We need a soft ankle exosuit for our gait lab: powered help for people who drag a foot after a stroke, worn over sports clothes and their own trainers, with no rigid frame along the leg. Our own workshop will build about 20 a year for our studies, all for the right leg, and each one can be made to its wearer's measure. Aim for about €7,000 of bought parts and outside work per suit. There is no money for tooling.

It has to help twice in each stride: pull the heel up with 220 N at push-off (a quarter of the weight of our heaviest people, 90 kg), then lift the forefoot with 60 N while the leg swings. A stride takes about 1.5 s, and push-off a fifth of that. The ankle moves from 16° toes up to 21° toes down, and the suit must follow all of it. It should run for an hour of walking on a charge. Keep it under 4.5 kg in all and under 0.6 kg below the knee, because weight down there spoils the gait. Anything at the back may be 240 mm wide at most and stand out 150 mm from the wearer, and people must be able to sit down and swing a straight leg forward with the suit on.

The first wearer has a waist 208 mm deep and 278 mm wide, a calf of 128 by 114 mm at its thickest, and 305 mm trainers. It's for dry rooms only. The right hand is usually weak too, so put a stop button where the left hand or the therapist can hit it. When it's stopped, or the power dies, the wearer must be able to walk on. Whatever wears out quickly should be changed on our bench in half an hour with hand tools.

---

**Where the motors can go**

The 0.6 kg allowed below the knee settles the layout first. A gearmotor strong enough for the heel weighs about 0.52 kg, so even one of them on the shin, with something to hold it there, breaks the limit. The motors go behind the waist, and each pulls a rope through a flexible sheath. The heel rope acts 65 mm behind the ankle and gives 220 × 0.065 = 14.3 N m. The forefoot rope acts 73 mm in front of it and gives 60 × 0.073 = 4.4 N m.

One motor could wind one rope while it pays out the other. But the heel rope winds in far more than the ankle's own share, because cloth and flesh give, and all of that would come back as slack in the front rope just when the toes must lift. I take two winches, each of which only pulls.

A winch is about 152 mm long: 123 of gearmotor, 24 of housing and 5 of lid. End to end, two make 304 mm, which is too wide. One behind the other adds 50 mm of depth and breaks the 150 mm limit. So they lie across the back, one above the other and head to tail, 50 mm between axes. Each housing then carries its own drum at one end and lets the other motor's tail through at the other. One housing, one lid and one pulley serve both sides.

The battery would also add its 47 mm to the depth behind, so it goes in front, on the waist strap.

**How hard, how far and how fast**

At push-off I expect the rear sheath to bend through about 305°. With a PTFE liner and a greased rope, friction of 0.096 passes on e^(−0.096 × 5.32) = 60%. When worn, at 0.142, it passes on 47%. The winch must then pull 220 / 0.47 = 468 N.

The rope needs 42 mm for the ankle's 37° (0.646 rad × 65 mm), 5 mm of slack, and 47 mm that I allow for the give of wrap, flesh and rope: 94 mm in all. On a radius of 22 mm that is 245°, for which I allow 246°, so it lies in a single groove and never climbs on itself. At 15 mm it would take 359°, which leaves nothing for stops or for rope that stays wound. Above 12 N m / 468 N = 25.6 mm the gearhead's peak torque is passed. At 22 mm the worn sheath asks for 10.3 N m of the 12 available. Over a stride that is 10.3 × √0.2 = 4.6 N m rms, against 0.093 × 79 × 0.7 = 5.1 N m continuous.

Ankle and give together take 89 mm in the 0.3 s of push-off, or 0.30 m/s on average. The drum's no-load speed of 1,100°/s is 0.42 m/s.

The front winch needs only 60 / 0.47 × 0.022 = 2.8 N m. A smaller gearmotor would do and would be lighter, but a second set of housings, pulleys and spares works against the price. I use the same one and limit its current.

**Inside the winch**

The rope's pull must not bend the gearhead's shaft, so the drum runs in two bearings of its own, a 6805 in the housing and a 6802 in the lid. The pulley is turned from 7075 aluminium, then broached and milled. Housing and lid are milled from 6061. The chamber wall stands 0.3 mm off the drum's rim, so a slack 1.8 mm rope can't leave its groove and is pushed down the sheath.

A hardened 5 mm pin in the drum runs in a slot of the lid and has 270° of travel between two polyurethane buffers. The controller stops 12° short of each. At 12 N m a buffer sees 12 / 0.0175 = 686 N, and over 5 mm of squeeze it takes ½ × 686 × 0.005 = 1.7 J. The 70 g rotor, 15 mm across, carries about 2.4 J at full speed, which would take 7 mm. Buffers longer in proportion would use up those 12°, so the end stops must be redesigned, then tested.

The heel rope will wear fastest. Its nipple drops into a socket in the drum, and a notch beside it lets the rope in, so a change needs only the end cap and the lid off, five screws, plus the clamp at the shoe.

**Holding on to a calf and a shoe**

The sheath pushes down on the leg as hard as the rope pulls up on the shoe. A cuff at the ankle would slide. The wrap therefore reaches above the calf's thickest part, where the leg widens downward by 1 to 2° a side on average, so its upper part tightens as it is pulled down. The larger cloth pieces follow cones, which unroll flat. A laser cuts them to each wearer's measurements and seals their edges, with no dies to pay for. Hook-and-loop closes them.

Motor current says little about the force at the foot when the sheath's loss drifts from 40 to 53%. I put a ring-shaped load cell round the rope at the calf, where a sliding ferrule presses on it. Rope, cell and the rollers that hang the bracket from its webbing loop lie in one plane, so the pull doesn't tip the bracket.

At the shoe, an insole with two webbing straps goes into the wearer's own trainer. The alternative, brackets screwed to the shoe, spoils a pair for each wearer. A milled 7075 fork clamps each rope at the length that suits him, and a detent pin joins it to the strap.

The sheaths are 810 and 905 mm long and bow out beside the knee. A straight leg swung forward takes about 770 mm of the rear one, and sitting about 880 mm of the front one.

**Frame, covers and wiring**

The two housings are bulkheads between two laser-cut 4.76 mm aluminium plates, which makes a stiff box without welding. The servo drives sit on the outer plate, which takes their heat, with a fan between them. At 20 a year the covers and the saddle against the back are printed in nylon powder, and the battery case in PETG. Moulds are ruled out by the brief.

The stop button sits on the left end of the top box. Each of its two contacts opens one of two switches in series in the motor supply. There is no brake that could lock the ankle. Plugs for different jobs have different keys. The load cells' leads run in the sheaths' sleeves.

The winches are built first: gearmotor to housing, drum, rope, lid. Then come the plates, boards, covers and adjusters, then the saddle and the belt. The forks get their clamps beforehand; on the wearer they are pinned and the ropes set to length.

**Against the brief**

- 220 N and 60 N: on paper the winches have the torque for both, even with worn sheaths. But 4.6 of 5.1 N m continuous leaves out the heat in the box and the rotor's acceleration, so the motor's temperature is to be measured over an hour. Seams, hook-and-loop and the wrap's hold on the calf are to be pull-tested.
- Ankle range: the heel rope covers it if the suit gives no more than 47 mm at 220 N; the front rope, with 47 mm for the ankle and 10 of slack, if it gives no more than 37 at 60 N. To be tested.
- Push-off in 0.3 s: not shown. The drum's 0.42 m/s at no load beats the average of 0.30, but starting, stopping and the load all cost speed. That at 10.3 N m is to be worked out from the motor's curve, then tested.
- One hour: 44.4 V × 1.7 Ah = 75.5 Wh, at an estimated 60 W. Met on paper with a new pack, by 26%, but only just with one aged to 80% of its capacity, whose 60 Wh leave no margin on an estimate. The power is to be measured, and decides when a pack is replaced. A 1.45 Ah pack would save about 0.08 kg with its shallower case, but at that age it would hold only 52 Wh. The clutches named below need current on top, for which a new pack has 15 W to spare, and an aged one nothing.
- Mass: about 4.2 kg against 4.5, and an estimated 0.47 kg below the knee against 0.6. Below the knee that leaves 0.13 kg for the angle sensor; both masses are open until the clutches, the angle sensor and any further battery are chosen. Both are to be weighed.
- Size at the back: 214 mm wide over plug and stop button, and at most about 138 mm out from the small of the back. Met without the clutches, which will widen it.
- Sitting and a straight leg: 25 and 40 mm of sheath to spare on paper; to be tried on the wearer.
- First wearer: waist and calf are drawn to his sizes. His own trainers are drawn 298 mm long, not 305, so the insole, 6 mm high with its strap, is to be tried in the real pair.
- Dry rooms: met. The grilles are open, so it must stay dry.
- Stop button: on the left, as asked; the reach is to be tried.
- Walking on after a stop: not met yet, and to be tested. The motors go dead, but a rope that is wound in must drag its gearhead back. Toes held down could trip the wearer, so each drum needs a clutch to its gearhead that a spring opens when the motor supply goes. Its size, mass and current have to be worked out; 26 mm of width is free, and 0.3 kg that both clutches share with a wider frame, the angle sensor and any further battery.
- Half an hour for wear parts: to be timed.
- €7,000: not costed. Shared winch parts, catalogue gearmotors and drives, printing and laser cutting serve it.

The weak spot is the heel rope. Bent round a 44 mm drum and a curved sheath, I would replace it after 25,000 strides, about ten hours of walking; that is an estimate, to be proved on a rig before release. The stops also protect only the winch. On a stiff suit, 94 mm of rope could take the ankle past its range, so force has to guard it: the load cells trip the drives, and through a new sheath, bent as at push-off, the motor's limit lets 12 / 0.022 × 0.6 = 327 N reach the heel. Force alone can't tell where the ankle's range ends, so the suit also needs a sensor of the ankle's angle that cuts the motor supply, and so opens the clutches, at limits set for each wearer: beyond what his stride uses, and short of what his joint bears. How it keeps true on a soft leg, and how its own failure cuts the supply too, has to be worked out.

Clutches, angle sensor and new end stops are not in the model that follows. Its release waits for all three, tried on a dummy leg at full pull and with a limp ankle; whether the pack must grow for them is settled once the clutches' current is known.

design.py (build123d, millimetres) builds the pieces and their assembly, and ends with product, the parts list, where each made piece names the folder of its shop programs. Its other words: bodies: what moves as one, the first standing still; joins: how the copies of a body hold; joints: a tree, each at 0 in the pose drawn; couples: gears, screws, belts and cables; cables: drawn only; order: each copy with the way it comes from, and how far; show: about six seconds of the product at work; stands: false if it is held, hung or bolted down; mounted: what a wall, door or bench holds; prop: only held or worked on; in_place: wound, tied or threaded where it sits; yearly: how many are made in a year; spec: the ratings, loads, sizes and flows of such a product; drives: what moves each axis; unit: two parts of one bought reducer or screw; tolerances: datums, sizes and fits that matter, by piece. Part 1 of 4:

FILE: design.py
"""Soft ankle exosuit: a drive unit behind the waist winds two Bowden cables that lift the heel and the forefoot of the right leg."""

import functools
import math

from build123d import *


# ---- The wearer, on whom the garments are drawn. He faces +x; his right side is -y.
HIP, KNEE, ANKLE = (-8, -78, 880), (40, -100, 515), (-8, -112, 88)
HIP_RANGE, KNEE_RANGE, ANKLE_RANGE = (-20, 25), (-14, 50), (-16, 21)  # + lifts the knee, bends it, points the toe
TOE_OUT = 20  # the right foot is turned outward
LEFT_ANKLE, LEFT_TOE_OUT = (28, 135), 2
WAIST = (104, 139)  # half depth and half width
WAIST_AT = Pos(-3, 0, 1050) * Rot(0, -4, 0)
FOOT_AT = Pos(*ANKLE[:2], 0) * Rot(0, 0, -TOE_OUT)
LEFT_FOOT_AT = Pos(*LEFT_ANKLE, 0) * Rot(0, 0, LEFT_TOE_OUT)
# A ring is (z, x and y of its centre, half depth, half width). A form is the cone through two rings: cloth lies on it unstretched.
WAISTBAND = ((0, 0, 0, *WAIST), (1, 0, 0, *WAIST))
HIPS = ((900, -4, 0, 136, 166), (1030, 0, 0, 101, 138))
THIGH = ((700, 14, -96, 84, 72), (790, 4, -90, 96, 77))
CALF = ((180, -6, -109, 44, 40), (372, 8, -104, 64, 57))
BELOW_KNEE = (CALF[1], (470, 33, -101, 60, 55))
SHIRT = ((1094, -9, 0, 110, 145), (1112, -14, 0, 118, 150), (1130, -18, 0, 122, 152))
GROIN = ((800, 6, 0, 45, 20), (815, 2, 0, 80, 60), (840, -6, 0, 108, 115), (865, -10, 0, 121, 148))
SHORTS = ((612, 20, -97, 75, 64), (835, -4, -82, 104, 75), (880, -8, -78, 106, 76), (920, -8, -78, 90, 64), (950, -8, -78, 56, 40))
HIP_ROOM = ((780, 18, -85, 150, 77), (840, 2, -81, 126, 78), (880, -5, -78, 113, 78), (925, -8, -78, 97, 66), (960, -8, -78, 62, 42))
ABOVE_KNEE = ((495, 42, -100, 62, 55), (550, 36, -99, 64, 57), (SHORTS[0][0], 22, -97, 71, 61))
KNEE_CAP = (BELOW_KNEE[1], (515, 40, -100, 59, 54), (535, 40, -100, 55, 50), (552, 40, -100, 45, 41), (566, 40, -100, 28, 25))
KNEE_ROOM = ((505, 25, -100, 76, 55), (530, 31, -100, 68, 53), (548, 37, -100, 55, 46), (566, 40, -100, 34, 30), (576, 40, -100, 12, 11))
KNEE_RIM = (532, 14)  # height and slope of the thigh's lower edge
ABOVE_ANKLE = ((104, -7, -111, 35, 30), (140, -6, -110, 39, 34))
ANKLE_BALL, HIP_BALL, LEFT_FOOT_DROP = 29, 16, 6
LEFT_SHORTS = ((600, 62, 104, 74, 64), (700, 58, 96, 88, 68), (790, 38, 87, 100, 73), (860, 6, 80, 108, 75), (925, -6, 74, 92, 62))
LEFT_LEG = ((98, 27, 135, 34, 30), (140, 24, 133, 36, 32), (250, 18, 125, 47, 42), (370, 22, 117, 58, 54), (450, 34, 113, 55, 51), (515, 46, 110, 57, 53), (LEFT_SHORTS[0][0], 60, 105, 69, 60))
# Trainer and foot, from the ankle's plumb line: (x, half width, underside, top)
UPPER = ((-78, 8, 18, 50), (-74, 20, 14, 80), (-64, 30, 10, 100), (-35, 37, 10, 106), (10, 39, 10, 116), (45, 40, 10, 120), (75, 43, 10, 98), (135, 49, 10, 66), (175, 45, 12, 55), (202, 32, 17, 51), (215, 12, 26, 44))
SOLE = ((-81, 11, 12, 36), (-75, 23, 7, 36), (-60, 32, 2, 36), (-30, 38, 0, 36), (30, 39, 3, 36), (80, 44, 2, 36), (135, 50, 0, 36), (175, 46, 4, 36), (204, 33, 11, 36), (217, 12, 18, 36))
SHOE_ROOM = ((-66, 13, 14, 62), (-52, 27, 12, 88), (-20, 33, 12, 98), (40, 35, 12, 106), (75, 38, 12, 91), (135, 45, 12, 60), (175, 40, 14, 49), (200, 19, 18, 43))
FOOT = ((-61, 7, 36, 56), (-49, 19, 29, 72), (-20, 24, 28, 86), (25, 28, 28, 88), (70, 30, 28, 76), (130, 38, 28, 55), (175, 32, 28, 44), (200, 11, 30, 38))
FOOTBED, COLLAR = 22, (-66, 46, 32)  # floor inside the trainer; the opening's back, front and half width
LACES, LACING_GAP = ((86, 91), (99, 84), (112, 77), (125, 70)), 11

# ---- Garments. An edge (z, p, q) lies at z + p cos(a) + q cos(2a); the angle a runs from the front toward the wearer's left.
CLOTH, WEBBING, TAPE, FOAM = 2, 1.5, 1, 3  # the laser seals the edges; seams are butted under a tape that is left out
BELT_T = 3  # sailcloth between two layers of weave
LOOP_T, HOOK_T, TRIM_T = 1, 0.5, 0.5  # the two halves of hook-and-loop, pressed shut; ribbon
FASTENER = LOOP_T + HOOK_T
STIFFENER_T, PAD_T = 1.5, 5
WIDE, TAB_W, NARROW, TAPE_W = 50, 38, 20, 10
BELT_LOW, BELT_HIGH = (937, 32, -7), (1025, 7, 0)
PAD_LOW, PAD_SPAN = (920, 32, -7), 48
TAB_PATCH = ((959, 0, 0), (1008, 0, 0))
THIGH_LOW, THIGH_W = (724, 7, 0), 48
THIGH_ENDS, THIGH_SLIDE = (16, 320), -22  # the strap's two ends and the slide between them; it can be drawn in or let out by 25
SLIDE_W, SLIDE_BAR, SLIDE_T = {2: 22, 3: 18}, 3.5, 3  # width by the number of bars
SLIDE_SAG = 0.5  # a strap on the calf rises so far between the two bars
KEEPER_W = 14
CUFF_LOW, WRAP_LOW, WRAP_SEAM, WRAP_HIGH = (191, -7, 0), (243, -6, 0), (CALF[1][0], 0, 0), (438, -25, -2)
MIDDLE_LOW, LOWER_LOW = (328, -3, 0), (256, -5, 0)
WRAP_OPENING, TAKE_UP = 60, 20  # the wrap closes on the inner side of the shin, over the liner's end, and can be drawn in by so many degrees
WRAP_FACE = FOAM + CLOTH
CUFF_SLITS, CUFF_SLIT = 12, (38, 1.5)
FRONT, REAR = -15, 172  # where the two ropes leave the wrap
INSOLE = ((-59, 0), (-50, 18), (-25, 26), (30, 27), (85, 31), (135, 40), (175, 34), (200, 0))
INSOLE_T = 1.5
FOREFOOT_X, FOREFOOT_Y, FOREFOOT_TOP, HEEL_X, HEEL_TOP = 73, -20, 116, -62, 108  # the loops of the insole's two straps
# The forefoot strap lines the trainer: (y, z, radius) of its inner and outer arch, (z, radius) where each leg turns up, (y, radius) at the insole's edges
INSTEP, LACING, INSOLE_EDGE = ((5, 53, 30), (-16, 46, 20)), ((87, 5), (80, 10)), (31, 5)
FOREFOOT_TAIL = 9  # its free end laps so far past the outer arch, and still grips when the loop is let right out

# ---- Drive unit: x toward the wearer from the base plate's back, z up along the plates
UNIT_AT = Pos(-145, 0, 935) * Rot(0, 7, 0)
UNIT_W = 164
PLATE_T, BODY_D, BODY_H, BASE_H = 4.76, 54, 102, 137.8
WALL = 2
AXIS_X, AXIS_Z, AXIS_PITCH, GEAR_Y = -26, 26, 50, 49  # lower winch, step to the upper one, each gearhead's face
OUTER_X = -BODY_D - PLATE_T
COVER_X, COVER_Z = -78, (2, 101)
STEP_X, STEP_Z = -100, (45, 91)
BOX_X, BOX_TOP, PLINTH = -33, 140, (-37, 114)
CAP_BOSS, CAP_RISE, CAP_R, CAP_RIBS = ((-51, -12), (3, 99)), 8, 15, (72, 94)
PAN_H, PAN_R = 11, 6
GUARD_T, GUARD_W, GUARD_OFF, GUARD_R = 1.9, 24, 6, 2
BACK_PAD, LEAD_SLOT = (138, 30, 16), (40, 17)
SADDLE_Z, SADDLE_GROOVE = (2, 100), (17, 3)
POWER_PLUG, THIN_GLAND, POWER_GLAND, THIN_INLET = (-41, 65), (-41, 35), (-56, 130), (-66, 111)  # x, z on the right cap; y, z on the top box
START_AT, LAMP_AT = (-85, 81), (-71, 83)  # x, z on the cover's right side
SWITCH_AT = (-16.5, 121)  # x, z of the main switch, and of the stop button on the far side
# Inside the unit
FRAME_SCREW_Y, FRAME_SCREW_Z, DOWEL_Y = (-19, 69), 6, 25  # on the housing's edges
SADDLE_FLOOR, SADDLE_SCREWS = 3, [(y, z) for y in (-37, 37) for z in (14, 88)]
BELT_SCREWS, SPACER_D = [(angle, z) for angle in (163, 197) for z in (957, 1002)], 6
BOX_SCREWS = [(y, z) for y in (-74.5, 74.5) for z in (109, 132.5)]
COVER_SCREWS = [(y, z) for y in (-76.5, 76.5) for z in (7.5, 95.5)]
GUARD_Y, GUARD_Z = 69, 24
PAN_SCREW_X = 10
WIRE_SLOT = (76, 5, 30, 71)  # y, width, length, z
FAN, FAN_T, FAN_HOLES, FAN_BORE, FAN_Z = 40, 10, 32, 37, 68
DRIVE, DRIVE_HOLES, DRIVE_AT = (42, 34, 15), 28, (46, 68)
STANDOFF, BOARD_T, BOARD_R = 5, 1.6, 2
PACK_VOLTS, RAIL_AMPS = 44.4, 8
CONTROL_BOARD, CONTROL_HOLES, CONTROL_Z = (100, 40), (92, 32), 26
POWER_BOARD, POWER_HOLES, POWER_AT = (94, 30), (86, 22), (1, 121.5)
LEG_SOCKET, BATTERY_SOCKET = (-67.5, 61), (-54, 122)  # x, y under the cover; y, z on the base plate
SOCKET_D, SOCKET_TAIL, PLUG_RISE, PLUG_ARM = 12, 11, 9, 20
GROMMET_BACK, TIE_W, TIE_HEAD = WALL + 1.5, 1.8, 3.3
TAB_POST, POST_D, POST_BORE, POST_L = (11, 73, 51), 4, 2.4, 60  # ISO 8752 spring pins

# ---- Winch, about its own axis: z runs outward from the gearhead's face
RATIO, MOTOR_TORQUE, GEAR_EFFICIENCY, MOTOR_RPM, MOTOR_VOLTS, PEAK_TORQUE = 79, 0.093, 0.7, 16000, 48, 12
MOTOR, GEARHEAD, ENCODER = (30, 64), (32, 48), (22, 11)  # diameter, length
LEAD_IN, SHOULDER, TAIL_D = 0.3, 3, 31
LID_THREAD, FRAME_THREAD, PAN_THREAD, ADJUSTER_THREAD, DOWEL_DEEP = 8, 7.5, 6.5, 11, 5
GEAR_PILOT, GEAR_CIRCLE, SHAFT_D, SHAFT_END = 16, 26, 8, 26.5
KEY, KEY_L, KEY_Z, KEYWAY_TOP = 2, 20, 16, 5  # DIN 6885 A
INNER_BEARING, OUTER_BEARING = (25, 37, 7), (15, 24, 5)  # 6805 and 6802
HUB_FIT = 0.01  # the inner rings are pressed on; the outer ones slide into H7 seats, so that lid and pulley come off by hand
FLOOR_T, SEAT_Z, CHAMBER_Z, HOUSING_T = 4.5, 5, 12, 24
CHAMBER_D, SPIGOT, LID_T, LID_W, LID_Y, LID_R, LID_BORE = 47, 2, 5, 50, (-24, 32), 4, 21.5
ROPE_D, ROPE_R, ROPE_Z = 1.8, 22, 17
ROPE_PULLS, SHEATH_EFFICIENCY = (220, 60), 0.47  # N at heel and forefoot; what a worn sheath passes on at push-off, against 0.6 for a new one
PULLEY_D, DRUM_W, GROOVE_W, END_PLAY = 46.4, 8, 2, 0.5  # the chamber's wall keeps a slack rope in its groove, and so pushes it down the sheath
NIPPLE_R, NIPPLE_D, NIPPLE_DEEP, RUN_OUT = 17.5, 4.5, 7, 50  # a slit between the drum's flanges meets the groove so many degrees to either side of the nipple
NOTCH_W, NOTCH_FLARE = 2.4, 45  # the rope's way in through the outer flange: its width at the socket, and how far it opens to either side
WOUND, ALWAYS_WOUND = (45, 315), 70  # degrees from the nipple to where the rope leaves: at the two buffers, and at least while it is taut
# Of the 104 mm of rope between the buffers, the controller uses 94: at the heel 5 of slack, 42 for the ankle's range and 47 for the give of wrap, flesh, straps and rope under 220 N.
OVERRUN, SLACK = 12, (5, 10)  # degrees left before each buffer, in which the drive brakes from full speed; mm of slack at heel and forefoot, with the ankle at the far end of its range
STOP_PIN, STOP_HOLE, STOP_R, STOP_DEEP, STOP_SLOT = (5, 12), 4.98, 17.5, 5.8, (5.6, 5.8)  # a hardened ISO 8734 pin, pressed into the drum, runs in a slot of the lid
BUFFER, BUFFER_ROOM, BUFFER_ROOM_R, STOP_WALL = (6.5, 6), 9, 1.7, 2  # width and thickness; width and corners of the pocket in which it bulges; the wall between the two
POCKET, POCKET_R, ROPE_WAY, ROPE_WAY_Y, ROPE_RUN = ((-16, 16), (33, 66)), 6, (3.2, 8.5), (-16, 38), (5, 39.5)
LID_SCREWS, CAP_SCREWS = [(18, -19.5), (20, 19), (-12, 26)], [(21, -14.5), (21, 58)]
CAP_SEAT = 3.8
SHEATH_D, SLEEVE_D = 5, 9
ADJUSTER_L, ADJUSTER_IN, BARREL, ADJUSTER_BORE, RELIEF_D, SHEATH_SOCKET = 16, 8, (9, 12), 2.5, 4.6, 9

# ---- Battery: x across, y up, z forward from the case's back
BATTERY_AT = WAIST_AT * Pos(113, 0, 0) * Plane.YZ.location
CASE, CASE_R, CASE_D, CASE_LID_D, CASE_BEVEL = (135, 95), 18, 38, 27, 7
CASE_SCREWS = (112, 76)
LUG_X, LUG_BAR, LUG_GAP = 76, 8, 52
PACK, PACK_R, PACK_X, PACK_Z = (92, 66, 47), 12, -7, 9
PACK_PAD, CRADLE_T, SQUEEZE = 8, 12, 1  # soft open-cell foam, 10 kPa at this squeeze, holds the pack by its flat faces
LID_PAD, LID_PAD_Y, LID_PAD_HOLE, LID_SEAM = (89, 37, 8), 10, 6, 0.5
PROTECTION, PACK_PLUG, BALANCE_LEADS = (60, 24, 3), (-8, -17), range(-25, 26, 10)
CASE_SOCKET, FUSE, FUSE_AT = (10, 27.5), (14, 22, 10), (-14, 25)  # y, z on the left side
# A ribbed and padded wall shuts socket and fuse off from the pack, and leaves 9.5 mm behind the socket for its solder joints
PARTITION_T, PARTITION_RIBS, END_PAD = 3, (-24, -4, 24), (54, 36, 4)

# ---- Sheath anchors: x across, y up the leg, z out from the wrap
ANCHOR_Z, LOOP_L, LOOP_SEWN, ANCHOR_SWING = 290, 74, 34, (5, 0)  # the rear anchor hangs clear of the calf
BRACKET, BRACKET_RIB = (50, 25, 8), (18, 17)
BRACKET_HOLE, BRACKET_HOLES = 2.5, [(side * x, y) for side in (-1, 1) for x, y in ((17, -6), (15.5, -14))]
ROPE_OFF = BRACKET_RIB[1] / 2  # rope, load cell and the loop's rollers lie in this one plane
ROLLER, ROLLER_Y, EAR_TOP, FINGER_R = (6, 12), 6.5, 10.5, 2.5
CELL, CELL_BORE, CELL_Y, WINDOW = (16, 7), 5, -18, (21, 10)  # the load cell is a ring round the rope
GUIDE_D, FERRULE_L, FERRULE_NOSE, EYELET = 7, 25, 6, (9, 1.5, 5)  # eyelet: flange, its thickness, shank
E_CLIP, CLIP_GROOVE = (5, 11, 0.7), (1.4, 0.8)  # DIN 6799

# ---- Rope forks: x along the pin, y up the rope
FORK_W, FORK_GAP, FORK_Y, FORK_Z, FORK_NECK = 29.5, 21, (-4.5, 5.5, 10, 24), (-6.5, 4), (-3, 11.5)  # y: foot, crotch, step, top
PINCH_AT, PINCH_D, STRAP_FOLD = (4.2, 17.5), 5, 3.4
PINCH_WASHER, VEE_DEEP = (11, 5.3, 1.2), ROPE_D / math.sqrt(2)  # DIN 6796, drawn pressed flat; the rope lies half sunk in a 90 degree groove
PIN, PIN_HOLE, PIN_RING = (5, 30, 6), 5.1, (22, 1.5, 7.3)  # detent pin: diameter, grip, tip; its ring, wire and eye

# ---- Shoe sensors
SENSOR, SENSOR_AT, CLIP, CLIP_T = (38, 28, 10), (-6, 35.5, 58), (16, 78), 0.5  # clip: width and top
SENSOR_FLOOR, SENSOR_LID, SENSOR_WELL, IMU, IMU_CELL = 1.2, 1.5, 25, (24, 24, 3), (22, 16, 4)
RADIO_DEEP, RADIO_LEDGE, RADIO_PORTS = 11.5, 6, ((-5, 9), (6, 5))  # the left sensor; x and width of its USB-C socket and its switch

# ---- Headers on the two boards: x, y, and the way that the lead leaves
CONTROL_HEADERS = {"supply": (34, 16.8, 90), "panel": (22, 16.8, 90), "fan": (-20, 16.8, 90), "drives": (-32, 16.8, 90), "right socket": (46.8, 0, 0), "left socket": (-46.8, 0, 180)}
POWER_HEADERS = {"battery": (33, -4), "switch": (33.5, 8), "motors": (-2.5, 8.5), "stop": (-35, 5), "logic": (-30, -10.5)}

# ---- Screws: hole sizes
CLEAR, SINK = {2: 2.4, 3: 3.4, 4: 4.5}, {3: 6.9, 4: 9.2}


# ---- Helpers
def polar(angle, radius=1.0):
    return Vector(math.cos(math.radians(angle)), math.sin(math.radians(angle))) * radius


def on(form, angle, z, lift=0.0):
    """The plane that touches a form where it faces that way: x runs round the body, z points out."""
    way = polar(angle)
    low, high = (Vector(x, y, h) + Vector(a * a * way.X, b * b * way.Y) / math.hypot(a * way.X, b * way.Y) for h, x, y, a, b in form)
    rise, along = (high - low) / (high.Z - low.Z), polar(angle + 90)
    out = along.cross(rise).normalized()
    return Plane(low + rise * (z - low.Z) + out * lift, x_dir=along, z_dir=out)


def level(edge, angle):
    return edge[0] + edge[1] * polar(angle).X + edge[2] * polar(2 * angle).X


def raised(edge, by):
    return (edge[0] + by, *edge[1:])


def band(form, start, end, low, high, lift, thick):
    """Cloth on a form between two angles and two edges."""
    steps = max(math.ceil((end - start) / 6), 6)
    sections = []
    for k in range(steps + 1):
        angle = start + (end - start) * k / steps
        corners = [on(form, angle, level(edge, angle), h).origin for edge, h in ((low, lift), (high, lift), (high, lift + thick), (low, lift + thick))]
        sections.append(Wire.make_polygon(corners))
    return Solid.make_loft(sections)


def straights(turns):
    """The straight runs of a strap that passes round turns (x, y, radius; + turns left): start, end and left-hand normal of each."""
    runs = []
    for (x0, y0, r0), (x1, y1, r1) in zip(turns, turns[1:]):
        heading = math.degrees(math.atan2(y1 - y0, x1 - x0) - math.asin((r1 - r0) / math.hypot(x1 - x0, y1 - y0)))
        left = polar(heading + 90)
        runs.append((Vector(x0, y0) - left * r0, Vector(x1, y1) - left * r1, left))
    return runs


def beside(turns, first, last, reach, out):
    """The turns of a tape that lies that far to the right of a strap's middle; it reaches so far along two of the strap's straight runs."""
    runs = straights(turns)
    (a, b, left), (c, d, normal) = runs[first], runs[last]
    start, end = b - (b - a).normalized() * reach[0] - left * out, c + (d - c).normalized() * reach[1] - normal * out
    return [(start.X, start.Y, 0), *[(x, y, radius + out) for x, y, radius in turns[first + 1:last + 1]], (end.X, end.Y, 0)]


def strap_profile(turns, thick):
    """The edge view of a strap; the radii are those of its middle."""
    runs = straights(turns)
    with BuildSketch(mode=Mode.PRIVATE) as profile:
        with BuildLine():
            for side in (thick / 2, -thick / 2):
                for (a, b, left), following in zip(runs, runs[1:] + [None]):
                    Line(a + left * side, b + left * side)
                    if following:
                        TangentArc(b + left * side, following[0] + following[2] * side, tangent=b - a)
            for spot, left in ((runs[0][0], runs[0][2]), runs[-1][1:]):
                Line(spot + left * thick / 2, spot - left * thick / 2)
        make_face()
    return profile.sketch


def round_end(plane, width, radius, sides=(1, -1)):
    """What comes off the corners of a strap that ends at the plane's origin and points along its x."""
    with BuildPart(mode=Mode.PRIVATE) as waste:
        with BuildSketch(plane):
            for side in sides:
                with Locations((0, side * width / 2)):
                    Rectangle(2 * radius, 2 * radius)
            with Locations(*[(-radius, side * (width / 2 - radius)) for side in sides]):
                Circle(radius + 0.2, mode=Mode.SUBTRACT)
        extrude(amount=9, both=True)
    return waste.part


def hoop(points):
    return Wire([Edge.make_spline(points, periodic=True, parameters=list(range(len(points) + 1)))])


def ring(z, x, y, a, b):
    return hoop([on(((z, x, y, a, b), (z + 1, x, y, a, b)), angle, z).origin for angle in range(90, 450, 15)])


def limb(rings, ruled=False):
    return Solid.make_loft([ring(*sizes) for sizes in rings], ruled)


def last(rows, above, below):
    """A shoe, sole or foot along x."""
    sections = []
    for x, half, low, high in rows:
        widest, points = low + min((high - low) / 2, 18), []
        for way in (polar(-90 + 22.5 * k) for k in range(16)):
            power, rise = (2 / above, high - widest) if way.Y > 0 else (2 / below, low - widest)
            points.append((x, half * math.copysign(abs(way.X) ** power, way.X), widest + rise * abs(way.Y) ** power))
        sections.append(hoop(points))
    return Solid.make_loft(sections)


def block(x, y, z):
    """A box between two values on each axis."""
    return Solid.make_box(*(max(v) - min(v) for v in (x, y, z)), Plane((min(x), min(y), min(z))))


def rod(start, way, d, length):
    return Solid.make_cylinder(d / 2, length, Plane(start, z_dir=way))


def facing(spot, way):
    return Plane(spot, z_dir=way).location


def turned(profile):
    """A solid of revolution about z from (diameter, z) corners."""
    with BuildPart(mode=Mode.PRIVATE) as part:
        with BuildSketch(Plane.XZ):
            Polygon(*[(d / 2, z) for d, z in profile], align=None)
        revolve(axis=Axis.Z)
    return part.part


def drilled(d, depth, point=140):
    """A hole along z, with the drill's point."""
    return turned([(0, 0), (d, 0), (d, depth), (0, depth + d / 2 / math.tan(math.radians(point / 2)))])


def sector(radius, width, angles, corner):
    """A piece of a ring between two angles, with round corners."""
    with BuildSketch(mode=Mode.PRIVATE) as piece:
        Circle(radius + width / 2)
        Circle(radius - width / 2, mode=Mode.SUBTRACT)
        Polygon((0, 0), *[tuple(polar(angle, 2 * radius))[:2] for angle in sorted(angles)], align=None, mode=Mode.INTERSECT)
        fillet(piece.vertices(), corner)
    return piece.sketch


def grid(size):
    return [(x * size[0] / 2, y * size[1] / 2) for x in (-1, 1) for y in (-1, 1)]


# ---- Places and runs that follow from the sizes
CUT = Mode.SUBTRACT
SIDES, NAMES = (-1, 1), ("pf", "df")  # right and left; the winch on each side: plantarflexion and dorsiflexion
HALF_W, FRAME_Y = UNIT_W / 2, GEAR_Y + FRAME_SCREW_Z
FRAME_SCREWS = [(side * FRAME_Y, AXIS_Z + y) for side in SIDES for y in FRAME_SCREW_Y]
DOWELS = [(side * FRAME_Y, AXIS_Z + DOWEL_Y) for side in SIDES]
POWER_SCREWS = [(POWER_AT[0] + y, POWER_AT[1] + z) for y, z in grid(POWER_HOLES)]
CONTROL_SCREWS = [(y, CONTROL_Z + z) for y, z in grid(CONTROL_HOLES)]
DRIVE_SCREWS = [(side * DRIVE_AT[0], DRIVE_AT[1] + end * DRIVE_HOLES / 2) for side in SIDES for end in SIDES]
GEAR_SCREWS = [tuple(polar(45 + 90 * k, GEAR_CIRCLE / 2))[:2] for k in range(4)]
SENSOR_SCREWS = [(side * (SENSOR[0] / 2 - 3.5), 0) for side in SIDES]
GUARD_SCREWS = [(side * GUARD_Y, GUARD_Z) for side in SIDES]
SPIGOT_D, HOUSING_SEAT, LID_SEAT = CHAMBER_D - 0.02, INNER_BEARING[1], OUTER_BEARING[1]
PF_IN_UNIT = Plane((AXIS_X, -GEAR_Y, AXIS_Z), x_dir=(1, 0, 0), z_dir=(0, -1, 0)).location
DF_IN_UNIT = Plane((AXIS_X, GEAR_Y, AXIS_Z + AXIS_PITCH), x_dir=(1, 0, 0), z_dir=(0, 1, 0)).location
WINCHES = (UNIT_AT * PF_IN_UNIT, UNIT_AT * DF_IN_UNIT)
PF_ARM, DF_ARM = 3 - HEEL_X, FOREFOOT_X  # each rope's lever about the ankle
PF_TURN, DF_TURN = PF_ARM / ROPE_R, -DF_ARM / ROPE_R  # degrees of winch for one of the ankle
PAID_OUT = [round(min(end * turn for end in ANKLE_RANGE) - math.degrees(slack / ROPE_R)) for turn, slack in zip((PF_TURN, DF_TURN), SLACK)]
STROKES = [[start, start + WOUND[1] - WOUND[0] - 2 * OVERRUN] for start in PAID_OUT]
DRUMS = [winch * Rot(0, 0, side * (WOUND[1] - OVERRUN - stroke[1] - 180)) for winch, side, stroke in zip(WINCHES, SIDES, STROKES)]
DRUM_FACE, SLIT_Z, NIPPLE_SUNK = ROPE_Z + DRUM_W / 2, ROPE_Z - GROOVE_W / 2, PULLEY_D / 2 - NIPPLE_R
NOTCH = [(NIPPLE_R, 0), *[(PULLEY_D / 2, side * NIPPLE_SUNK * math.tan(math.radians(NOTCH_FLARE))) for side in SIDES]]
BUFFER_ARC = (math.degrees(STOP_WALL / 2 / STOP_R), WOUND[0] - math.degrees(math.asin(STOP_PIN[0] / 2 / STOP_R)))
ROPE_X, ROPE_Y = AXIS_X - ROPE_R, GEAR_Y + ROPE_Z
HOUSING_X, HOUSING_Y = (-BODY_D - AXIS_X, -AXIS_X), (-AXIS_Z, BODY_H - AXIS_Z)  # its edges, from the winch's axis
LID_Z, HUB_END = HOUSING_T - SPIGOT, HOUSING_T - SPIGOT + OUTER_BEARING[2]
LOOP_SEATS = [on(CALF, angle, ANCHOR_Z, WRAP_FACE + 0.05).location for angle in (REAR, FRONT)]
SWINGS = [Pos(0, LOOP_L - 6) * Rot(-swing, 0, 0) * Pos(0, 6 - LOOP_L) for swing in ANCHOR_SWING]
ANCHORS = [seat * swing for seat, swing in zip(LOOP_SEATS, SWINGS)]
KEEPERS = [on(BELOW_KNEE, 214, 400, WRAP_FACE).location * Rot(0, 0, -31), on(BELOW_KNEE, -24, 387, WRAP_FACE + WEBBING).location * Rot(0, 0, 5)]
FORKS = [FOOT_AT * Plane((-PF_ARM, 0, HEEL_TOP), x_dir=(0, -1, 0), z_dir=(-1, 0, 0)).location, FOOT_AT * Pos(FOREFOOT_X, FOREFOOT_Y, FOREFOOT_TOP) * Plane.XZ.location]
FERRULE_D = (GUIDE_D - 0.07, CELL_BORE - 0.1)  # it slides freely in the bracket and in the load cell
EAR_X, WING_Z = BRACKET_RIB[0] / 2 + ROLLER[1] + 0.1, (ROPE_OFF - BRACKET[2] / 2, ROPE_OFF + BRACKET[2] / 2)
SENSORS = [foot * Plane((SENSOR_AT[0], side * SENSOR_AT[1], SENSOR_AT[2]), x_dir=(-side, 0, 0), z_dir=(0, side, 0)).location for foot, side in zip((FOOT_AT, LEFT_FOOT_AT), SIDES)]
ROUND_CALF = (WRAP_OPENING + TAKE_UP // 2, WRAP_OPENING - TAKE_UP // 2 + 360)
LINED = tuple(angle + TAKE_UP + 2 for angle in ROUND_CALF)
WRAP_EDGE, OVER_WRAP, OVER_BELT = ROUND_CALF[1] - 360, WRAP_FACE + FASTENER, BELT_T + FASTENER
TOP_EDGES, FLAP_EDGES = (raised(WRAP_HIGH, -38), raised(WRAP_HIGH, -7)), (raised(BELT_LOW, TAPE_W + 1), raised(BELT_HIGH, -1))
LAP, LOOP_OUT, HOOK_OUT = WEBBING + FASTENER, (WEBBING + LOOP_T) / 2, (WEBBING + HOOK_T) / 2 + LOOP_T  # from a strap's middle to those of the tail that laps it and of the two tapes between
THIGH_SLIDE_AT = on(THIGH, THIGH_SLIDE, level(THIGH_LOW, THIGH_SLIDE) + THIGH_W / 2, CLOTH + WEBBING + 0.8)
THIGH_SLOPE = on(THIGH, THIGH_ENDS[0], THIGH[1][0]).origin - on(THIGH, THIGH_ENDS[0], THIGH[0][0]).origin
THIGH_PLANE = Plane(THIGH_SLIDE_AT.origin, x_dir=THIGH_SLOPE.cross(THIGH_SLIDE_AT.z_dir), z_dir=THIGH_SLOPE)  # x runs through the slide, -y points out
PARTITION_X, PACK_FACE = PACK_X + PACK[0] / 2 + END_PAD[2] - SQUEEZE, PACK_Z + PACK[2]

# Cloth on a form: form, from and to which angle, lower and upper edge, lift, thickness
PANELS = {
    "waist belt": (HIPS, 1, 359, BELT_LOW, BELT_HIGH, 0, BELT_T),
    "belt binding": (HIPS, 1, 359, BELT_LOW, raised(BELT_LOW, TAPE_W), BELT_T, TAPE),
    "belt flap": (HIPS, -47, 18, *FLAP_EDGES, OVER_BELT, CLOTH),
    "flap binding": (HIPS, -47, -18, *FLAP_EDGES, OVER_BELT + CLOTH, TRIM_T),
    "belt hook tape": (HIPS, -40, -6, raised(FLAP_EDGES[0], 8), raised(FLAP_EDGES[1], -3), BELT_T + LOOP_T, HOOK_T),
    "belt loop patch": (HIPS, -71, -3, raised(BELT_LOW, TAPE_W + 4), FLAP_EDGES[1], BELT_T, LOOP_T),
    "right loop patch": (HIPS, -130, -92, *TAB_PATCH, BELT_T, LOOP_T),
    "left loop patch": (HIPS, 92, 130, *TAB_PATCH, BELT_T, LOOP_T),
    "belt closure": (HIPS, 2, 88, (972, 9, 0), (972 + TAB_W, 9, 0), BELT_T, WEBBING),
    "belt stiffener": (HIPS, 184 - PAD_SPAN, 176 + PAD_SPAN, raised(BELT_LOW, 12), raised(BELT_HIGH, -2), -STIFFENER_T, STIFFENER_T),
    "lumbar pad": (HIPS, 180 - PAD_SPAN, 180 + PAD_SPAN, PAD_LOW, BELT_HIGH, -STIFFENER_T - PAD_T, PAD_T),
    "thigh strap": (THIGH, *THIGH_ENDS, THIGH_LOW, raised(THIGH_LOW, THIGH_W), 0, CLOTH),
    "thigh loop patch": (THIGH, 38, 118, raised(THIGH_LOW, 2), raised(THIGH_LOW, THIGH_W - 2), CLOTH, LOOP_T),
    "cuff liner": (CALF, *LINED, CUFF_LOW, WRAP_LOW, 0, FOAM),
    "calf liner": (CALF, *LINED, WRAP_LOW, WRAP_SEAM, 0, FOAM),
    "upper liner": (BELOW_KNEE, *LINED, WRAP_SEAM, WRAP_HIGH, 0, FOAM),
    "calf wrap": (CALF, *ROUND_CALF, WRAP_LOW, WRAP_SEAM, FOAM, CLOTH),
    "upper wrap": (BELOW_KNEE, *ROUND_CALF, WRAP_SEAM, WRAP_HIGH, FOAM, CLOTH),
    "cuff": (CALF, *ROUND_CALF, CUFF_LOW, WRAP_LOW, FOAM, WEBBING),
    "wrap binding": (BELOW_KNEE, *ROUND_CALF, raised(WRAP_HIGH, -6), WRAP_HIGH, WRAP_FACE, TAPE),
    "top strap": (BELOW_KNEE, -118, WRAP_EDGE, *TOP_EDGES, WRAP_FACE, WEBBING),
    "top loop patch": (BELOW_KNEE, ROUND_CALF[0] + 3, 188, *TOP_EDGES, WRAP_FACE, LOOP_T),
    "top closure": (BELOW_KNEE, 22, 145, *TOP_EDGES, OVER_WRAP, WEBBING),
    "shin strip": (CALF, 22, WRAP_EDGE, raised(WRAP_LOW, 3), raised(WRAP_SEAM, -2), WRAP_FACE, WEBBING),
    "wrap loop patch": (CALF, ROUND_CALF[0] + 3, 150, raised(WRAP_LOW, 6), raised(WRAP_SEAM, -2), WRAP_FACE, LOOP_T),
    "middle strap": (CALF, 196, 310, MIDDLE_LOW, raised(MIDDLE_LOW, TAB_W), WRAP_FACE, WEBBING),
    "middle closure": (CALF, 22, 135, MIDDLE_LOW, raised(MIDDLE_LOW, TAB_W), OVER_WRAP, WEBBING),
    "lower closure": (CALF, 22, 128, LOWER_LOW, raised(LOWER_LOW, TAB_W), OVER_WRAP, WEBBING),
}


def hook_tape(closure):
    """Under the free end of one of the wrap's closures"""
    form, start, end, low, high, lift, thick = PANELS[closure]
    return form, ROUND_CALF[0] + 6, end - 8, raised(low, 3), raised(high, -3), lift - HOOK_T, HOOK_T


PANELS |= {f"{where} hook tape": hook_tape(f"{where} closure") for where in ("top", "middle", "lower")}


def tab_plane(side):
    """The plane of a side tab: through its post, square to the belt's slope."""
    post = (UNIT_AT * Pos(TAB_POST[0], side * TAB_POST[1], TAB_POST[2])).position
    slope = on(HIPS, side * 110, 1000).origin - on(HIPS, side * 110, 900).origin
    return Plane(post, x_dir=Vector(0, 1, 0).cross(slope), z_dir=slope)


def tab_turns(side):
    """From the fold round the post, along the belt, to the tip."""
    plane, turns, radius = tab_plane(side), [], 70
    for angle in (124, 110, 97):
        low, high = (plane.to_local_coords(on(HIPS, side * angle, z, OVER_BELT + CLOTH / 2).origin) for z in (900, 1000))
        spot = low + (high - low) * (low.Z / (low.Z - high.Z))
        out = plane.to_local_coords(plane.origin + on(HIPS, side * angle, 1000).z_dir)
        centre = spot - Vector(out.X, out.Y).normalized() * radius
        turns.append((centre.X, centre.Y, -side * radius))
    bend = -side * (POST_D + CLOTH) / 2
    (a, b, left), = straights([(0, 0, bend), turns[0]])
    fold = a + (b - a).normalized() * 24 - left * side * (CLOTH + 0.1)
    return [(fold.X, fold.Y, 0), (0, 0, bend), *turns[:2], (spot.X, spot.Y, 0)]


def tab_tape_turns(out, lead):
    """A tape on a side tab, that far outside its middle; it starts that far before the tab meets the belt."""
    turns = tab_turns(-1)[1:]
    (a, b, left), *_, (c, tip, normal) = straights(turns)
    start, end = b - (b - a).normalized() * lead - left * out, tip - (tip - c).normalized() * 7 - normal * out
    return [(start.X, start.Y, 0), *[(x, y, radius + out) for x, y, radius in turns[1:-1]], (end.X, end.Y, 0)]


def waist_turns():
    """From the battery's left lug round the back to its right lug."""
    a, b = (half + WEBBING / 2 for half in WAIST)
    turns = []
    for k in range(12):
        way = polar(62 + k * 236 / 11)
        reach = math.hypot(a * way.X, b * way.Y)
        radius = round(0.7 * (a * b) ** 2 / reach ** 3)
        turns.append((a * a * way.X / reach - radius * way.X, b * b * way.Y / reach - radius * way.Y, radius))
    x, radius = (WAIST_AT.inverse() * BATTERY_AT).position.X + LUG_BAR / 2, -(LUG_BAR / 2 + 0.35 + WEBBING / 2)
    return [(x, LUG_X, radius), *turns, (x, -LUG_X, radius)]


def waist_strap_turns():
    """At each lug the strap doubles back along the wearer's side, and grips itself by hook-and-loop."""
    tail = beside(waist_turns(), 0, 4, (0, 14), LAP)[1:]
    return [*[(x, y, -radius) for x, y, radius in reversed(tail)], *waist_turns(), *[(x, -y, -radius) for x, y, radius in tail]]


def on_thigh(angle, lift, radius=0):
    """A turn that touches the thigh's form at that angle and lift."""
    low, high = (THIGH_PLANE.to_local_coords(on(THIGH, angle, z, lift - abs(radius)).origin) for z, *_ in THIGH)
    spot = low + (high - low) * (low.Z / (low.Z - high.Z))
    return spot.X, spot.Y, radius


def round_bar(side):
    """The fold round one bar of the thigh strap's slide."""
    return side * (SLIDE_W[2] - SLIDE_BAR) / 2, -SLIDE_T / 2, side * (math.hypot(SLIDE_BAR, SLIDE_T) + WEBBING) / 2


def thigh_closure_turns():
    """From its seam on the strap's end through the slide, and back on to the loop patch."""
    root = CLOTH + WEBBING / 2
    return [on_thigh(35, root), on_thigh(22, root, -55), on_thigh(4, root, -40), round_bar(1), on_thigh(24, root + FASTENER + 0.6, 55),
            *[on_thigh(angle, root + FASTENER + 0.2, 70) for angle in (45, 60)], on_thigh(74, root + FASTENER + 0.2)]


def keeper_turns():
    """Sewn to the wrap at its middle; both ends go over the sheath, one on the other."""
    radius, corner = (SLEEVE_D + WEBBING) / 2 + 0.3, 2.5
    outer = radius + LAP
    return [(radius, corner, 0), (0, radius, radius), (corner - radius, corner, corner), (outer - corner, corner, corner), (0, radius, outer), (-outer, corner, 0)]


def forefoot_turns():
    """Down the foot's outer side, under the insole, over the instep and out beside the tongue; from the fork's pin it goes back in, on to its first end."""
    (inner, (y, z, arch)), ((z_in, r_in), (z_out, r_out)), (edge, corner) = INSTEP, LACING, INSOLE_EDGE
    return [(FOREFOOT_Y - STRAP_FOLD + LAP, FOREFOOT_TOP - 8, 0), (FOREFOOT_Y - STRAP_FOLD - r_out, z_out, -r_out - LAP), (y, z, arch - LAP), *[(side * edge, UNDER_INSOLE + corner, corner) for side in SIDES],
            inner, (FOREFOOT_Y + STRAP_FOLD + r_in, z_in, -r_in), (FOREFOOT_Y, FOREFOOT_TOP, STRAP_FOLD)]


def loop_turns(swing):
    """Down the wrap, round the bracket's rollers and up again; both layers are sewn flat above the bend."""
    pin, bend, outer = (swing * Pos(0, ROLLER_Y, ROPE_OFF)).position, 8, 1.5 * WEBBING + 0.1
    centre = (WEBBING / 2 + bend, LOOP_L - LOOP_SEWN)
    return [(WEBBING / 2, LOOP_L, 0), (*centre, bend), (pin.Z, pin.Y, (ROLLER[0] + WEBBING) / 2), (*centre, outer - centre[0]), (outer, LOOP_L - 8, 0)]


UNDER_INSOLE, GUARD_X, GUARD_TOP = FOOTBED + WEBBING / 2, COVER_X - GUARD_OFF - GUARD_T / 2, STEP_Z[0] - GUARD_T / 2 - 0.3
GUARD_BEND = GUARD_R + GUARD_T / 2
# Straps seen on edge: turns, thickness, width
STRAPS = {
    "waist strap": (waist_strap_turns(), WEBBING, WIDE),
    "waist loop patch": (beside(waist_turns(), 0, 5, (30, 8), LOOP_OUT), LOOP_T, WIDE - 4),
    "waist hook tape": (beside(waist_turns(), 2, 4, (8, 10), HOOK_OUT), HOOK_T, WIDE - 6),
    "thigh closure": (thigh_closure_turns(), WEBBING, THIGH_W - 4),
    "thigh hook tape": (beside(thigh_closure_turns(), 4, 6, (2, 8), HOOK_OUT - LAP), HOOK_T, THIGH_W - 10),
    "slide loop": ([on_thigh(-56, CLOTH + 2.4), round_bar(-1), on_thigh(-56, CLOTH + WEBBING + 2.5)], WEBBING, THIGH_W - 4),
    "right side tab": (tab_turns(-1), CLOTH, TAB_W),
    "left side tab": (tab_turns(1), CLOTH, TAB_W),
    "tab hook tape": (tab_tape_turns(-(CLOTH + HOOK_T) / 2, 4), HOOK_T, TAB_W - 8),
    "tab stripe": (tab_tape_turns((CLOTH + TRIM_T) / 2, 30), TRIM_T, 8),
    "rear anchor loop": (loop_turns(SWINGS[0]), WEBBING, TAB_W),
    "front anchor loop": (loop_turns(SWINGS[1]), WEBBING, TAB_W),
    "sheath keeper": (keeper_turns(), WEBBING, KEEPER_W),
    "keeper loop patch": (beside(keeper_turns(), 0, 1, (2.5, 2.5), LOOP_OUT), LOOP_T, KEEPER_W),
    "keeper hook tape": (beside(keeper_turns(), 0, 1, (2.5, 2.5), HOOK_OUT), HOOK_T, KEEPER_W),
    "heel strap": ([(10, UNDER_INSOLE, 0), (HEEL_X + 6, UNDER_INSOLE + 6, -6), (-PF_ARM, HEEL_TOP, STRAP_FOLD), (HEEL_X - WEBBING - 0.1, HEEL_TOP - 40, 0)], WEBBING, NARROW),
    "forefoot strap": ([*forefoot_turns(), *beside(forefoot_turns(), 0, 2, (0, FOREFOOT_TAIL), LAP)[1:]], WEBBING, NARROW),  # its loop is set from 280 to 330 round
    "forefoot loop patch": (beside(forefoot_turns(), 0, 2, (27, 17), LOOP_OUT), LOOP_T, NARROW),
    "forefoot hook tape": (beside(forefoot_turns(), 0, 2, (27, FOREFOOT_TAIL - 1), HOOK_OUT), HOOK_T, NARROW),
    "guard": ([(STEP_X, GUARD_TOP, 0), (GUARD_X - GUARD_BEND, GUARD_TOP - GUARD_BEND, -GUARD_BEND), (GUARD_X + GUARD_BEND, GUARD_BEND - PAN_H, GUARD_BEND), (COVER_X + 3, -PAN_H, 0)], GUARD_T, GUARD_W),
}


def panel_end(name, end):
    """The plane at the middle of a panel's first (0) or last (1) edge, with x pointing off the panel."""
    form, *angles, low, high, lift, thick = PANELS[name]
    angle = angles[end]
    a, b = (on(form, angle, level(edge, angle), lift).origin for edge in (low, high))
    plane = on(form, angle, (a.Z + b.Z) / 2, lift)
    return Plane(plane.origin, x_dir=plane.x_dir * (1 if end else -1), z_dir=plane.z_dir), abs((b - a).dot(plane.y_dir))


# ---- Garments
def make_panel(name):
    with BuildPart() as panel:
        add(band(*PANELS[name]))
    return panel.part


def make_closure(name, end, radius, sides=(1, -1)):
    """A hook-and-loop tab with a rounded tip."""
    with BuildPart() as closure:
        add(band(*PANELS[name]))
        add(round_end(*panel_end(name, end), radius, sides), mode=CUT)
    return closure.part


def make_screwed_panel(name, hole):
    with BuildPart() as panel:
        add(band(*PANELS[name]))
        for angle, z in BELT_SCREWS:
            with Locations(on(HIPS, angle, z, 5)):
                Hole(hole / 2, 14)
    return panel.part


def make_strap(name):
    turns, thick, width = STRAPS[name]
    with BuildPart() as strap:
        extrude(strap_profile(turns, thick), width / 2, both=True)
    return strap.part


def make_side_tab(name, corner=17):
    turns, thick, width = STRAPS[name]
    start, tip, left = straights(turns)[-1]
    with BuildPart() as tab:
        extrude(strap_profile(turns, thick), width / 2, both=True)
        add(round_end(Plane(tip, x_dir=tip - start, z_dir=left), width, corner), mode=CUT)
    return tab.part


def make_waist_belt():
    return make_screwed_panel("waist belt", SPACER_D + 0.2)


def make_belt_binding():
    return make_panel("belt binding")


def make_belt_flap():
    return make_closure("belt flap", 0, 34, (1,))


def make_flap_binding():
    plane, width = panel_end("flap binding", 0)
    with BuildPart() as binding:
        add(make_closure("flap binding", 0, 34, (1,)))
        with BuildSketch(plane):
            with Locations((-TAPE_W, width / 2 - TAPE_W)):
                RectangleRounded(120, 120, 34 - TAPE_W, align=Align.MAX)
        extrude(amount=30, both=True, mode=CUT)
    return binding.part


def make_belt_hook_tape():
    return make_panel("belt hook tape")


def make_belt_loop_patch():
    return make_closure("belt loop patch", 0, 16, (1,))


def make_right_loop_patch():
    return make_closure("right loop patch", 1, 8)


def make_left_loop_patch():
    return make_closure("left loop patch", 0, 8)


def make_belt_closure():
    return make_closure("belt closure", 1, 15)


def make_belt_stiffener():
    return make_screwed_panel("belt stiffener", CLEAR[4])


def make_lumbar_pad():
    return make_screwed_panel("lumbar pad", 11)


def make_waist_strap():
    return make_strap("waist strap")


def make_waist_loop_patch():
    return make_strap("waist loop patch")


def make_waist_hook_tape():
    return make_strap("waist hook tape")


def make_right_side_tab():
    return make_side_tab("right side tab")


def make_left_side_tab():
    return make_side_tab("left side tab")


def make_tab_hook_tape():
    return make_strap("tab hook tape")


def make_tab_stripe():
    return make_strap("tab stripe")


def make_thigh_strap():
    return make_panel("thigh strap")


def make_thigh_closure():
    return make_side_tab("thigh closure", 8)


def make_thigh_loop_patch():
    return make_panel("thigh loop patch")


def make_thigh_hook_tape():
    return make_strap("thigh hook tape")


def make_slide_loop():
    return make_strap("slide loop")


def make_cuff_liner():
    return make_panel("cuff liner")


def make_calf_liner():
    return make_panel("calf liner")


def make_upper_liner():
    return make_panel("upper liner")


def make_calf_wrap():
    return make_panel("calf wrap")


def make_upper_wrap():
    return make_panel("upper wrap")


def make_cuff():
    """Slits let the cuff give over the ankle."""
    (start, end), planes = ROUND_CALF, []
    for k in range(CUFF_SLITS):
        angle = start + (k + 0.5) * (end - start) / CUFF_SLITS
        low, high = (on(CALF, angle, level(edge, angle), FOAM) for edge in (CUFF_LOW, WRAP_LOW))
        planes.append(Plane((low.origin + high.origin) / 2, x_dir=high.origin - low.origin, z_dir=low.z_dir))
    with BuildPart() as cuff:
        add(band(*PANELS["cuff"]))
        with BuildSketch(*planes):
            Rectangle(*CUFF_SLIT)
        extrude(amount=4, both=True, mode=CUT)
    return cuff.part


def make_wrap_binding():
    return make_panel("wrap binding")


def make_top_strap():
    return make_panel("top strap")


def make_middle_strap():
    return make_panel("middle strap")


def make_shin_strip():
    return make_panel("shin strip")


def make_top_loop_patch():
    return make_panel("top loop patch")


def make_wrap_loop_patch():
    return make_panel("wrap loop patch")


def make_top_hook_tape():
    return make_panel("top hook tape")


def make_middle_hook_tape():
    return make_panel("middle hook tape")


def make_lower_hook_tape():
    return make_panel("lower hook tape")


def make_top_closure():
    return make_panel("top closure")


def make_middle_closure():
    return make_closure("middle closure", 1, 12)


def make_lower_closure():
    return make_closure("lower closure", 1, 12)


def make_anchor_loop(name):
    """The bracket's rib and the sheath pass through a window in the fold."""
    turns, width = STRAPS[name][0], BRACKET_RIB[0] + 1
    _, (inner, fold_in, left_in), (fold_out, outer, left_out), _ = straights(turns)
    with BuildPart() as loop:
        add(make_strap(name))
        with BuildSketch(Plane(inner, x_dir=fold_in - inner, z_dir=left_in), Plane(outer, x_dir=fold_out - outer, z_dir=left_out)):
            with Locations((1, 0)):
                RectangleRounded(LOOP_L, width, 4, align=(Align.MIN, Align.CENTER))
        extrude(amount=WEBBING / 2 + 0.05, both=True, mode=CUT)
        with Locations(turns[2][:2]):
            Cylinder(ROLLER[0] / 2 + 2 * WEBBING, width, mode=CUT)
    return loop.part


def make_rear_anchor_loop():
    return make_anchor_loop("rear anchor loop")


def make_front_anchor_loop():
    return make_anchor_loop("front anchor loop")


def make_sheath_keeper():
    return make_strap("sheath keeper")


def make_keeper_loop_patch():
    return make_strap("keeper loop patch")


def make_keeper_hook_tape():
    return make_strap("keeper hook tape")


def make_heel_strap():
    return make_strap("heel strap")


def make_forefoot_strap():
    return make_strap("forefoot strap")


def make_forefoot_loop_patch():
    return make_strap("forefoot loop patch")


def make_forefoot_hook_tape():
    return make_strap("forefoot hook tape")


def make_insole_layer(thick):
    with BuildPart() as layer:
        with BuildSketch():
            with BuildLine():
                Spline(*INSOLE, *[(x, -y) for x, y in INSOLE[-2:0:-1]], periodic=True)
            make_face()
        extrude(amount=thick, dir=(0, 0, 1))
    return layer.part


def make_insole_board():
    return make_insole_layer(INSOLE_T)


def make_insole_foam():
    return make_insole_layer(FOAM)

# ---- Winch
def make_pulley_housing():
    """A bulkhead between the two plates: its own pulley at one end, the other motor's tail at the other."""
    (y0, y1), seat = HOUSING_Y, HOUSING_SEAT
    with BuildPart() as housing:
        add(block(HOUSING_X, HOUSING_Y, (0, HOUSING_T)))
        add(turned([(0, 0), (GEAR_PILOT, 0), (GEAR_PILOT, FLOOR_T), (seat - SHOULDER, FLOOR_T), (seat - SHOULDER, SEAT_Z), (seat, SEAT_Z), (seat, CHAMBER_Z - LEAD_IN), (seat + 2 * LEAD_IN, CHAMBER_Z),
                    (CHAMBER_D, CHAMBER_Z), (CHAMBER_D, HOUSING_T - LEAD_IN), (CHAMBER_D + 2 * LEAD_IN, HOUSING_T), (0, HOUSING_T)]), mode=CUT)
        with BuildSketch(Plane.XY.offset(CHAMBER_Z)):
            with Locations((sum(POCKET[0]) / 2, sum(POCKET[1]) / 2)):
                RectangleRounded(POCKET[0][1] - POCKET[0][0], POCKET[1][1] - POCKET[1][0], POCKET_R)
        extrude(amount=HOUSING_T, mode=CUT)
        with BuildSketch(Plane.XY.offset(HOUSING_T)):  # the rope drops in here when the lid is off; the lower winch uses one end, the upper one the other
            with Locations((-ROPE_R, sum(ROPE_WAY_Y) / 2)):
                SlotOverall(ROPE_WAY_Y[1] - ROPE_WAY_Y[0], ROPE_WAY[0], rotation=90)
        extrude(amount=-ROPE_WAY[1], mode=CUT)
        add(rod((0, AXIS_PITCH, 0), (0, 0, 1), TAIL_D, CHAMBER_Z), mode=CUT)
        with Locations(*[(x, y, FLOOR_T) for x, y in GEAR_SCREWS]):
            CounterSinkHole(CLEAR[3] / 2, SINK[3] / 2, FLOOR_T + 1, 90)
        add([rod((x, y, HOUSING_T), (0, 0, -1), 3, LID_THREAD) for x, y in (*LID_SCREWS, CAP_SCREWS[1])], mode=CUT)
        add([rod((x, y, FRAME_SCREW_Z), (-side, 0, 0), 4, FRAME_THREAD) for y in FRAME_SCREW_Y for x, side in zip(HOUSING_X, SIDES)], mode=CUT)
        add(rod((HOUSING_X[1], DOWEL_Y, FRAME_SCREW_Z), (-1, 0, 0), 3, DOWEL_DEEP), mode=CUT)
        add([rod((-ROPE_R, y, ROPE_Z), (0, way, 0), 6, ADJUSTER_THREAD) for y, way in ((y0, 1), (y1, -1))], mode=CUT)
        add(facing((-ROPE_R, y1, ROPE_Z), (0, -1, 0)) * drilled(*ROPE_RUN), mode=CUT)
        add([rod((PAN_SCREW_X, y, FRAME_SCREW_Z), (0, way, 0), 3, PAN_THREAD) for y, way in ((y0, 1), (y1, -1))], mode=CUT)
    return housing.part


def buffer_pocket(side):
    return sector(STOP_R, BUFFER_ROOM, (side * BUFFER_ARC[0], side * WOUND[0]), BUFFER_ROOM_R)


def make_stop_buffer():
    half = (BUFFER_ARC[1] - BUFFER_ARC[0]) / 2
    with BuildPart() as buffer:
        extrude(sector(STOP_R, BUFFER[0], (-half, half), 0.8), BUFFER[1], dir=(0, 0, 1))
    return buffer.part


def make_pulley_lid():
    top, seat = HOUSING_T + LID_T, LID_SEAT
    with BuildPart() as lid:
        with BuildSketch(Plane.XY.offset(HOUSING_T)):
            with Locations((0, sum(LID_Y) / 2)):
                RectangleRounded(LID_W, LID_Y[1] - LID_Y[0], LID_R)
        extrude(amount=LID_T)
        add(turned([(0, LID_Z), (SPIGOT_D - 2 * LEAD_IN, LID_Z), (SPIGOT_D, LID_Z + LEAD_IN), (SPIGOT_D, HOUSING_T), (0, HOUSING_T)]))
        add(turned([(0, LID_Z), (seat + 2 * LEAD_IN, LID_Z), (seat, LID_Z + LEAD_IN), (seat, HUB_END), (LID_BORE, HUB_END), (LID_BORE, top), (0, top)]), mode=CUT)
        with BuildSketch(Plane.XY.offset(LID_Z)):  # the stop pin's slot, and a buffer's pocket at each end
            SlotArc(Edge.make_circle(STOP_R, Plane.XY, *WOUND), STOP_SLOT[0])
            add([buffer_pocket(side) for side in SIDES])
        extrude(amount=STOP_SLOT[1], mode=CUT)
        with Locations(*[(x, y, top) for x, y in LID_SCREWS]):
            CounterSinkHole(CLEAR[3] / 2, SINK[3] / 2, counter_sink_angle=90)
        with Locations((*CAP_SCREWS[0], top)):
            Hole(1.5)
    return lid.part


def pulley_profile():
    """(diameter, z) of the outside, from the inner end of the hub."""
    big, small, back = INNER_BEARING[0] + HUB_FIT, OUTER_BEARING[0] + HUB_FIT, DRUM_FACE - DRUM_W
    return [(big - 1, SEAT_Z), (big, SEAT_Z + 0.5), (big, CHAMBER_Z + END_PLAY), (big + 3, CHAMBER_Z + END_PLAY), (big + 3, back), (PULLEY_D, back),
            (PULLEY_D, DRUM_FACE), (small + 2.4, DRUM_FACE), (small + 2.4, LID_Z - END_PLAY), (small, LID_Z - END_PLAY), (small, HUB_END - 0.5), (small - 1, HUB_END)]


def run_out(radius):
    """The bend (x, y, radius) that leads from the nipple into a circle about the drum's axis."""
    reach = (radius - NIPPLE_R) / (1 - polar(RUN_OUT).X)
    return *tuple(polar(RUN_OUT, reach))[:2], radius - reach


def slit_turns(out):
    """A line that far outside the slit's floor. The slit runs to both sides, so that one pulley serves either winch."""
    (x, y, bend), shift = run_out(ROPE_R), out - ROPE_D / 2
    end = polar(RUN_OUT, ROPE_R + shift) + polar(RUN_OUT + 90, 11)
    return [(end.X, -end.Y, 0), (x, -y, bend + shift), (x, y, bend + shift), (end.X, end.Y, 0)]


def make_pulley():
    """The rope lies in one groove, for less than a turn. The outer flange covers it up to the nipple, and so keeps the nipple in its socket."""
    with BuildPart() as pulley:
        add(turned([(SHAFT_D + 2 * LEAD_IN, SEAT_Z), *pulley_profile(), (SHAFT_D, HUB_END), (SHAFT_D, SEAT_Z + LEAD_IN)]))
        with BuildSketch(Plane.XZ):
            with Locations((ROPE_R - ROPE_D / 2 + 2 * GROOVE_W, ROPE_Z)):
                SlotOverall(4 * GROOVE_W, GROOVE_W)
        revolve(axis=Axis.Z, mode=CUT)
        add(block((0, KEYWAY_TOP), (-KEY / 2, KEY / 2), (SEAT_Z, HUB_END)), mode=CUT)
        add(rod((NIPPLE_R, 0, DRUM_FACE), (0, 0, -1), NIPPLE_D, NIPPLE_DEEP), mode=CUT)
        extrude(Pos(0, 0, SLIT_Z) * strap_profile(slit_turns(NIPPLE_SUNK), 2 * NIPPLE_SUNK), GROOVE_W, dir=(0, 0, 1), mode=CUT)
        with BuildSketch(Plane.XY.offset(ROPE_Z)):
            Polygon(*NOTCH, align=None)
            offset(amount=NOTCH_W / 2)
        extrude(amount=DRUM_W, mode=CUT)
        add(rod((-STOP_R, 0, DRUM_FACE), (0, 0, -1), STOP_HOLE, STOP_DEEP), mode=CUT)
    return pulley.part


def make_sheath_adjuster():
    """An M6 adjuster with a knurled barrel, 2 mm each way; the sheath's end sits in its socket."""
    (d, length), socket = BARREL, SHEATH_D + 0.2
    with BuildPart() as adjuster:
        add(turned([(ADJUSTER_BORE, -ADJUSTER_L), (4.8, -ADJUSTER_L), (6, 0.6 - ADJUSTER_L), (6, -2), (RELIEF_D, -2), (RELIEF_D, 0), (d - 1, 0), (d, 0.5), (d, length - 0.5), (d - 1, length),
                    (socket, length), (socket, length - SHEATH_SOCKET), (ADJUSTER_BORE, length - SHEATH_SOCKET)]))
    return adjuster.part


# ---- Frame and covers of the drive unit. The plates lie flat: x across, y up.
def make_base_plate():
    with BuildPart() as plate:
        with BuildSketch():
            for width, height in ((UNIT_W, BODY_H), (UNIT_W - 2 * WALL - 0.6, BASE_H)):
                with Locations((0, height / 2)):
                    RectangleRounded(width, height, 2)
            with Locations(BATTERY_SOCKET):
                Circle(SOCKET_D / 2 + 0.1, mode=CUT)
        extrude(amount=PLATE_T)
        with Locations(Plane.XY.offset(PLATE_T)):
            with Locations(*FRAME_SCREWS):
                CounterSinkHole(CLEAR[4] / 2, SINK[4] / 2, counter_sink_angle=90)
            with Locations(*BOX_SCREWS):
                CounterSinkHole(CLEAR[3] / 2, SINK[3] / 2, counter_sink_angle=90)
            with Locations(*DOWELS):
                Hole(CLEAR[3] / 2)
            with Locations(*SADDLE_SCREWS):
                Hole(2)
            with Locations(*POWER_SCREWS):
                Hole(1.5)
    return plate.part


def make_outer_plate():
    slot_y, slot_w, slot_l, slot_z = WIRE_SLOT
    with BuildPart() as plate:
        with BuildSketch():
            with Locations((0, BODY_H / 2)):
                RectangleRounded(UNIT_W, BODY_H, 2)
            with Locations((0, FAN_Z)):
                Circle(FAN_BORE / 2, mode=CUT)
            with Locations((-slot_y, slot_z), (slot_y, BODY_H - slot_z)):
                SlotOverall(slot_l, slot_w, rotation=90, mode=CUT)
        extrude(amount=PLATE_T)
        with Locations(*[facing((y, z, 0), (0, 0, -1)) for y, z in FRAME_SCREWS]):
            CounterSinkHole(CLEAR[4] / 2, SINK[4] / 2, counter_sink_angle=90)
        with Locations(*COVER_SCREWS, *DRIVE_SCREWS, *CONTROL_SCREWS):
            Hole(1.5)
    return plate.part
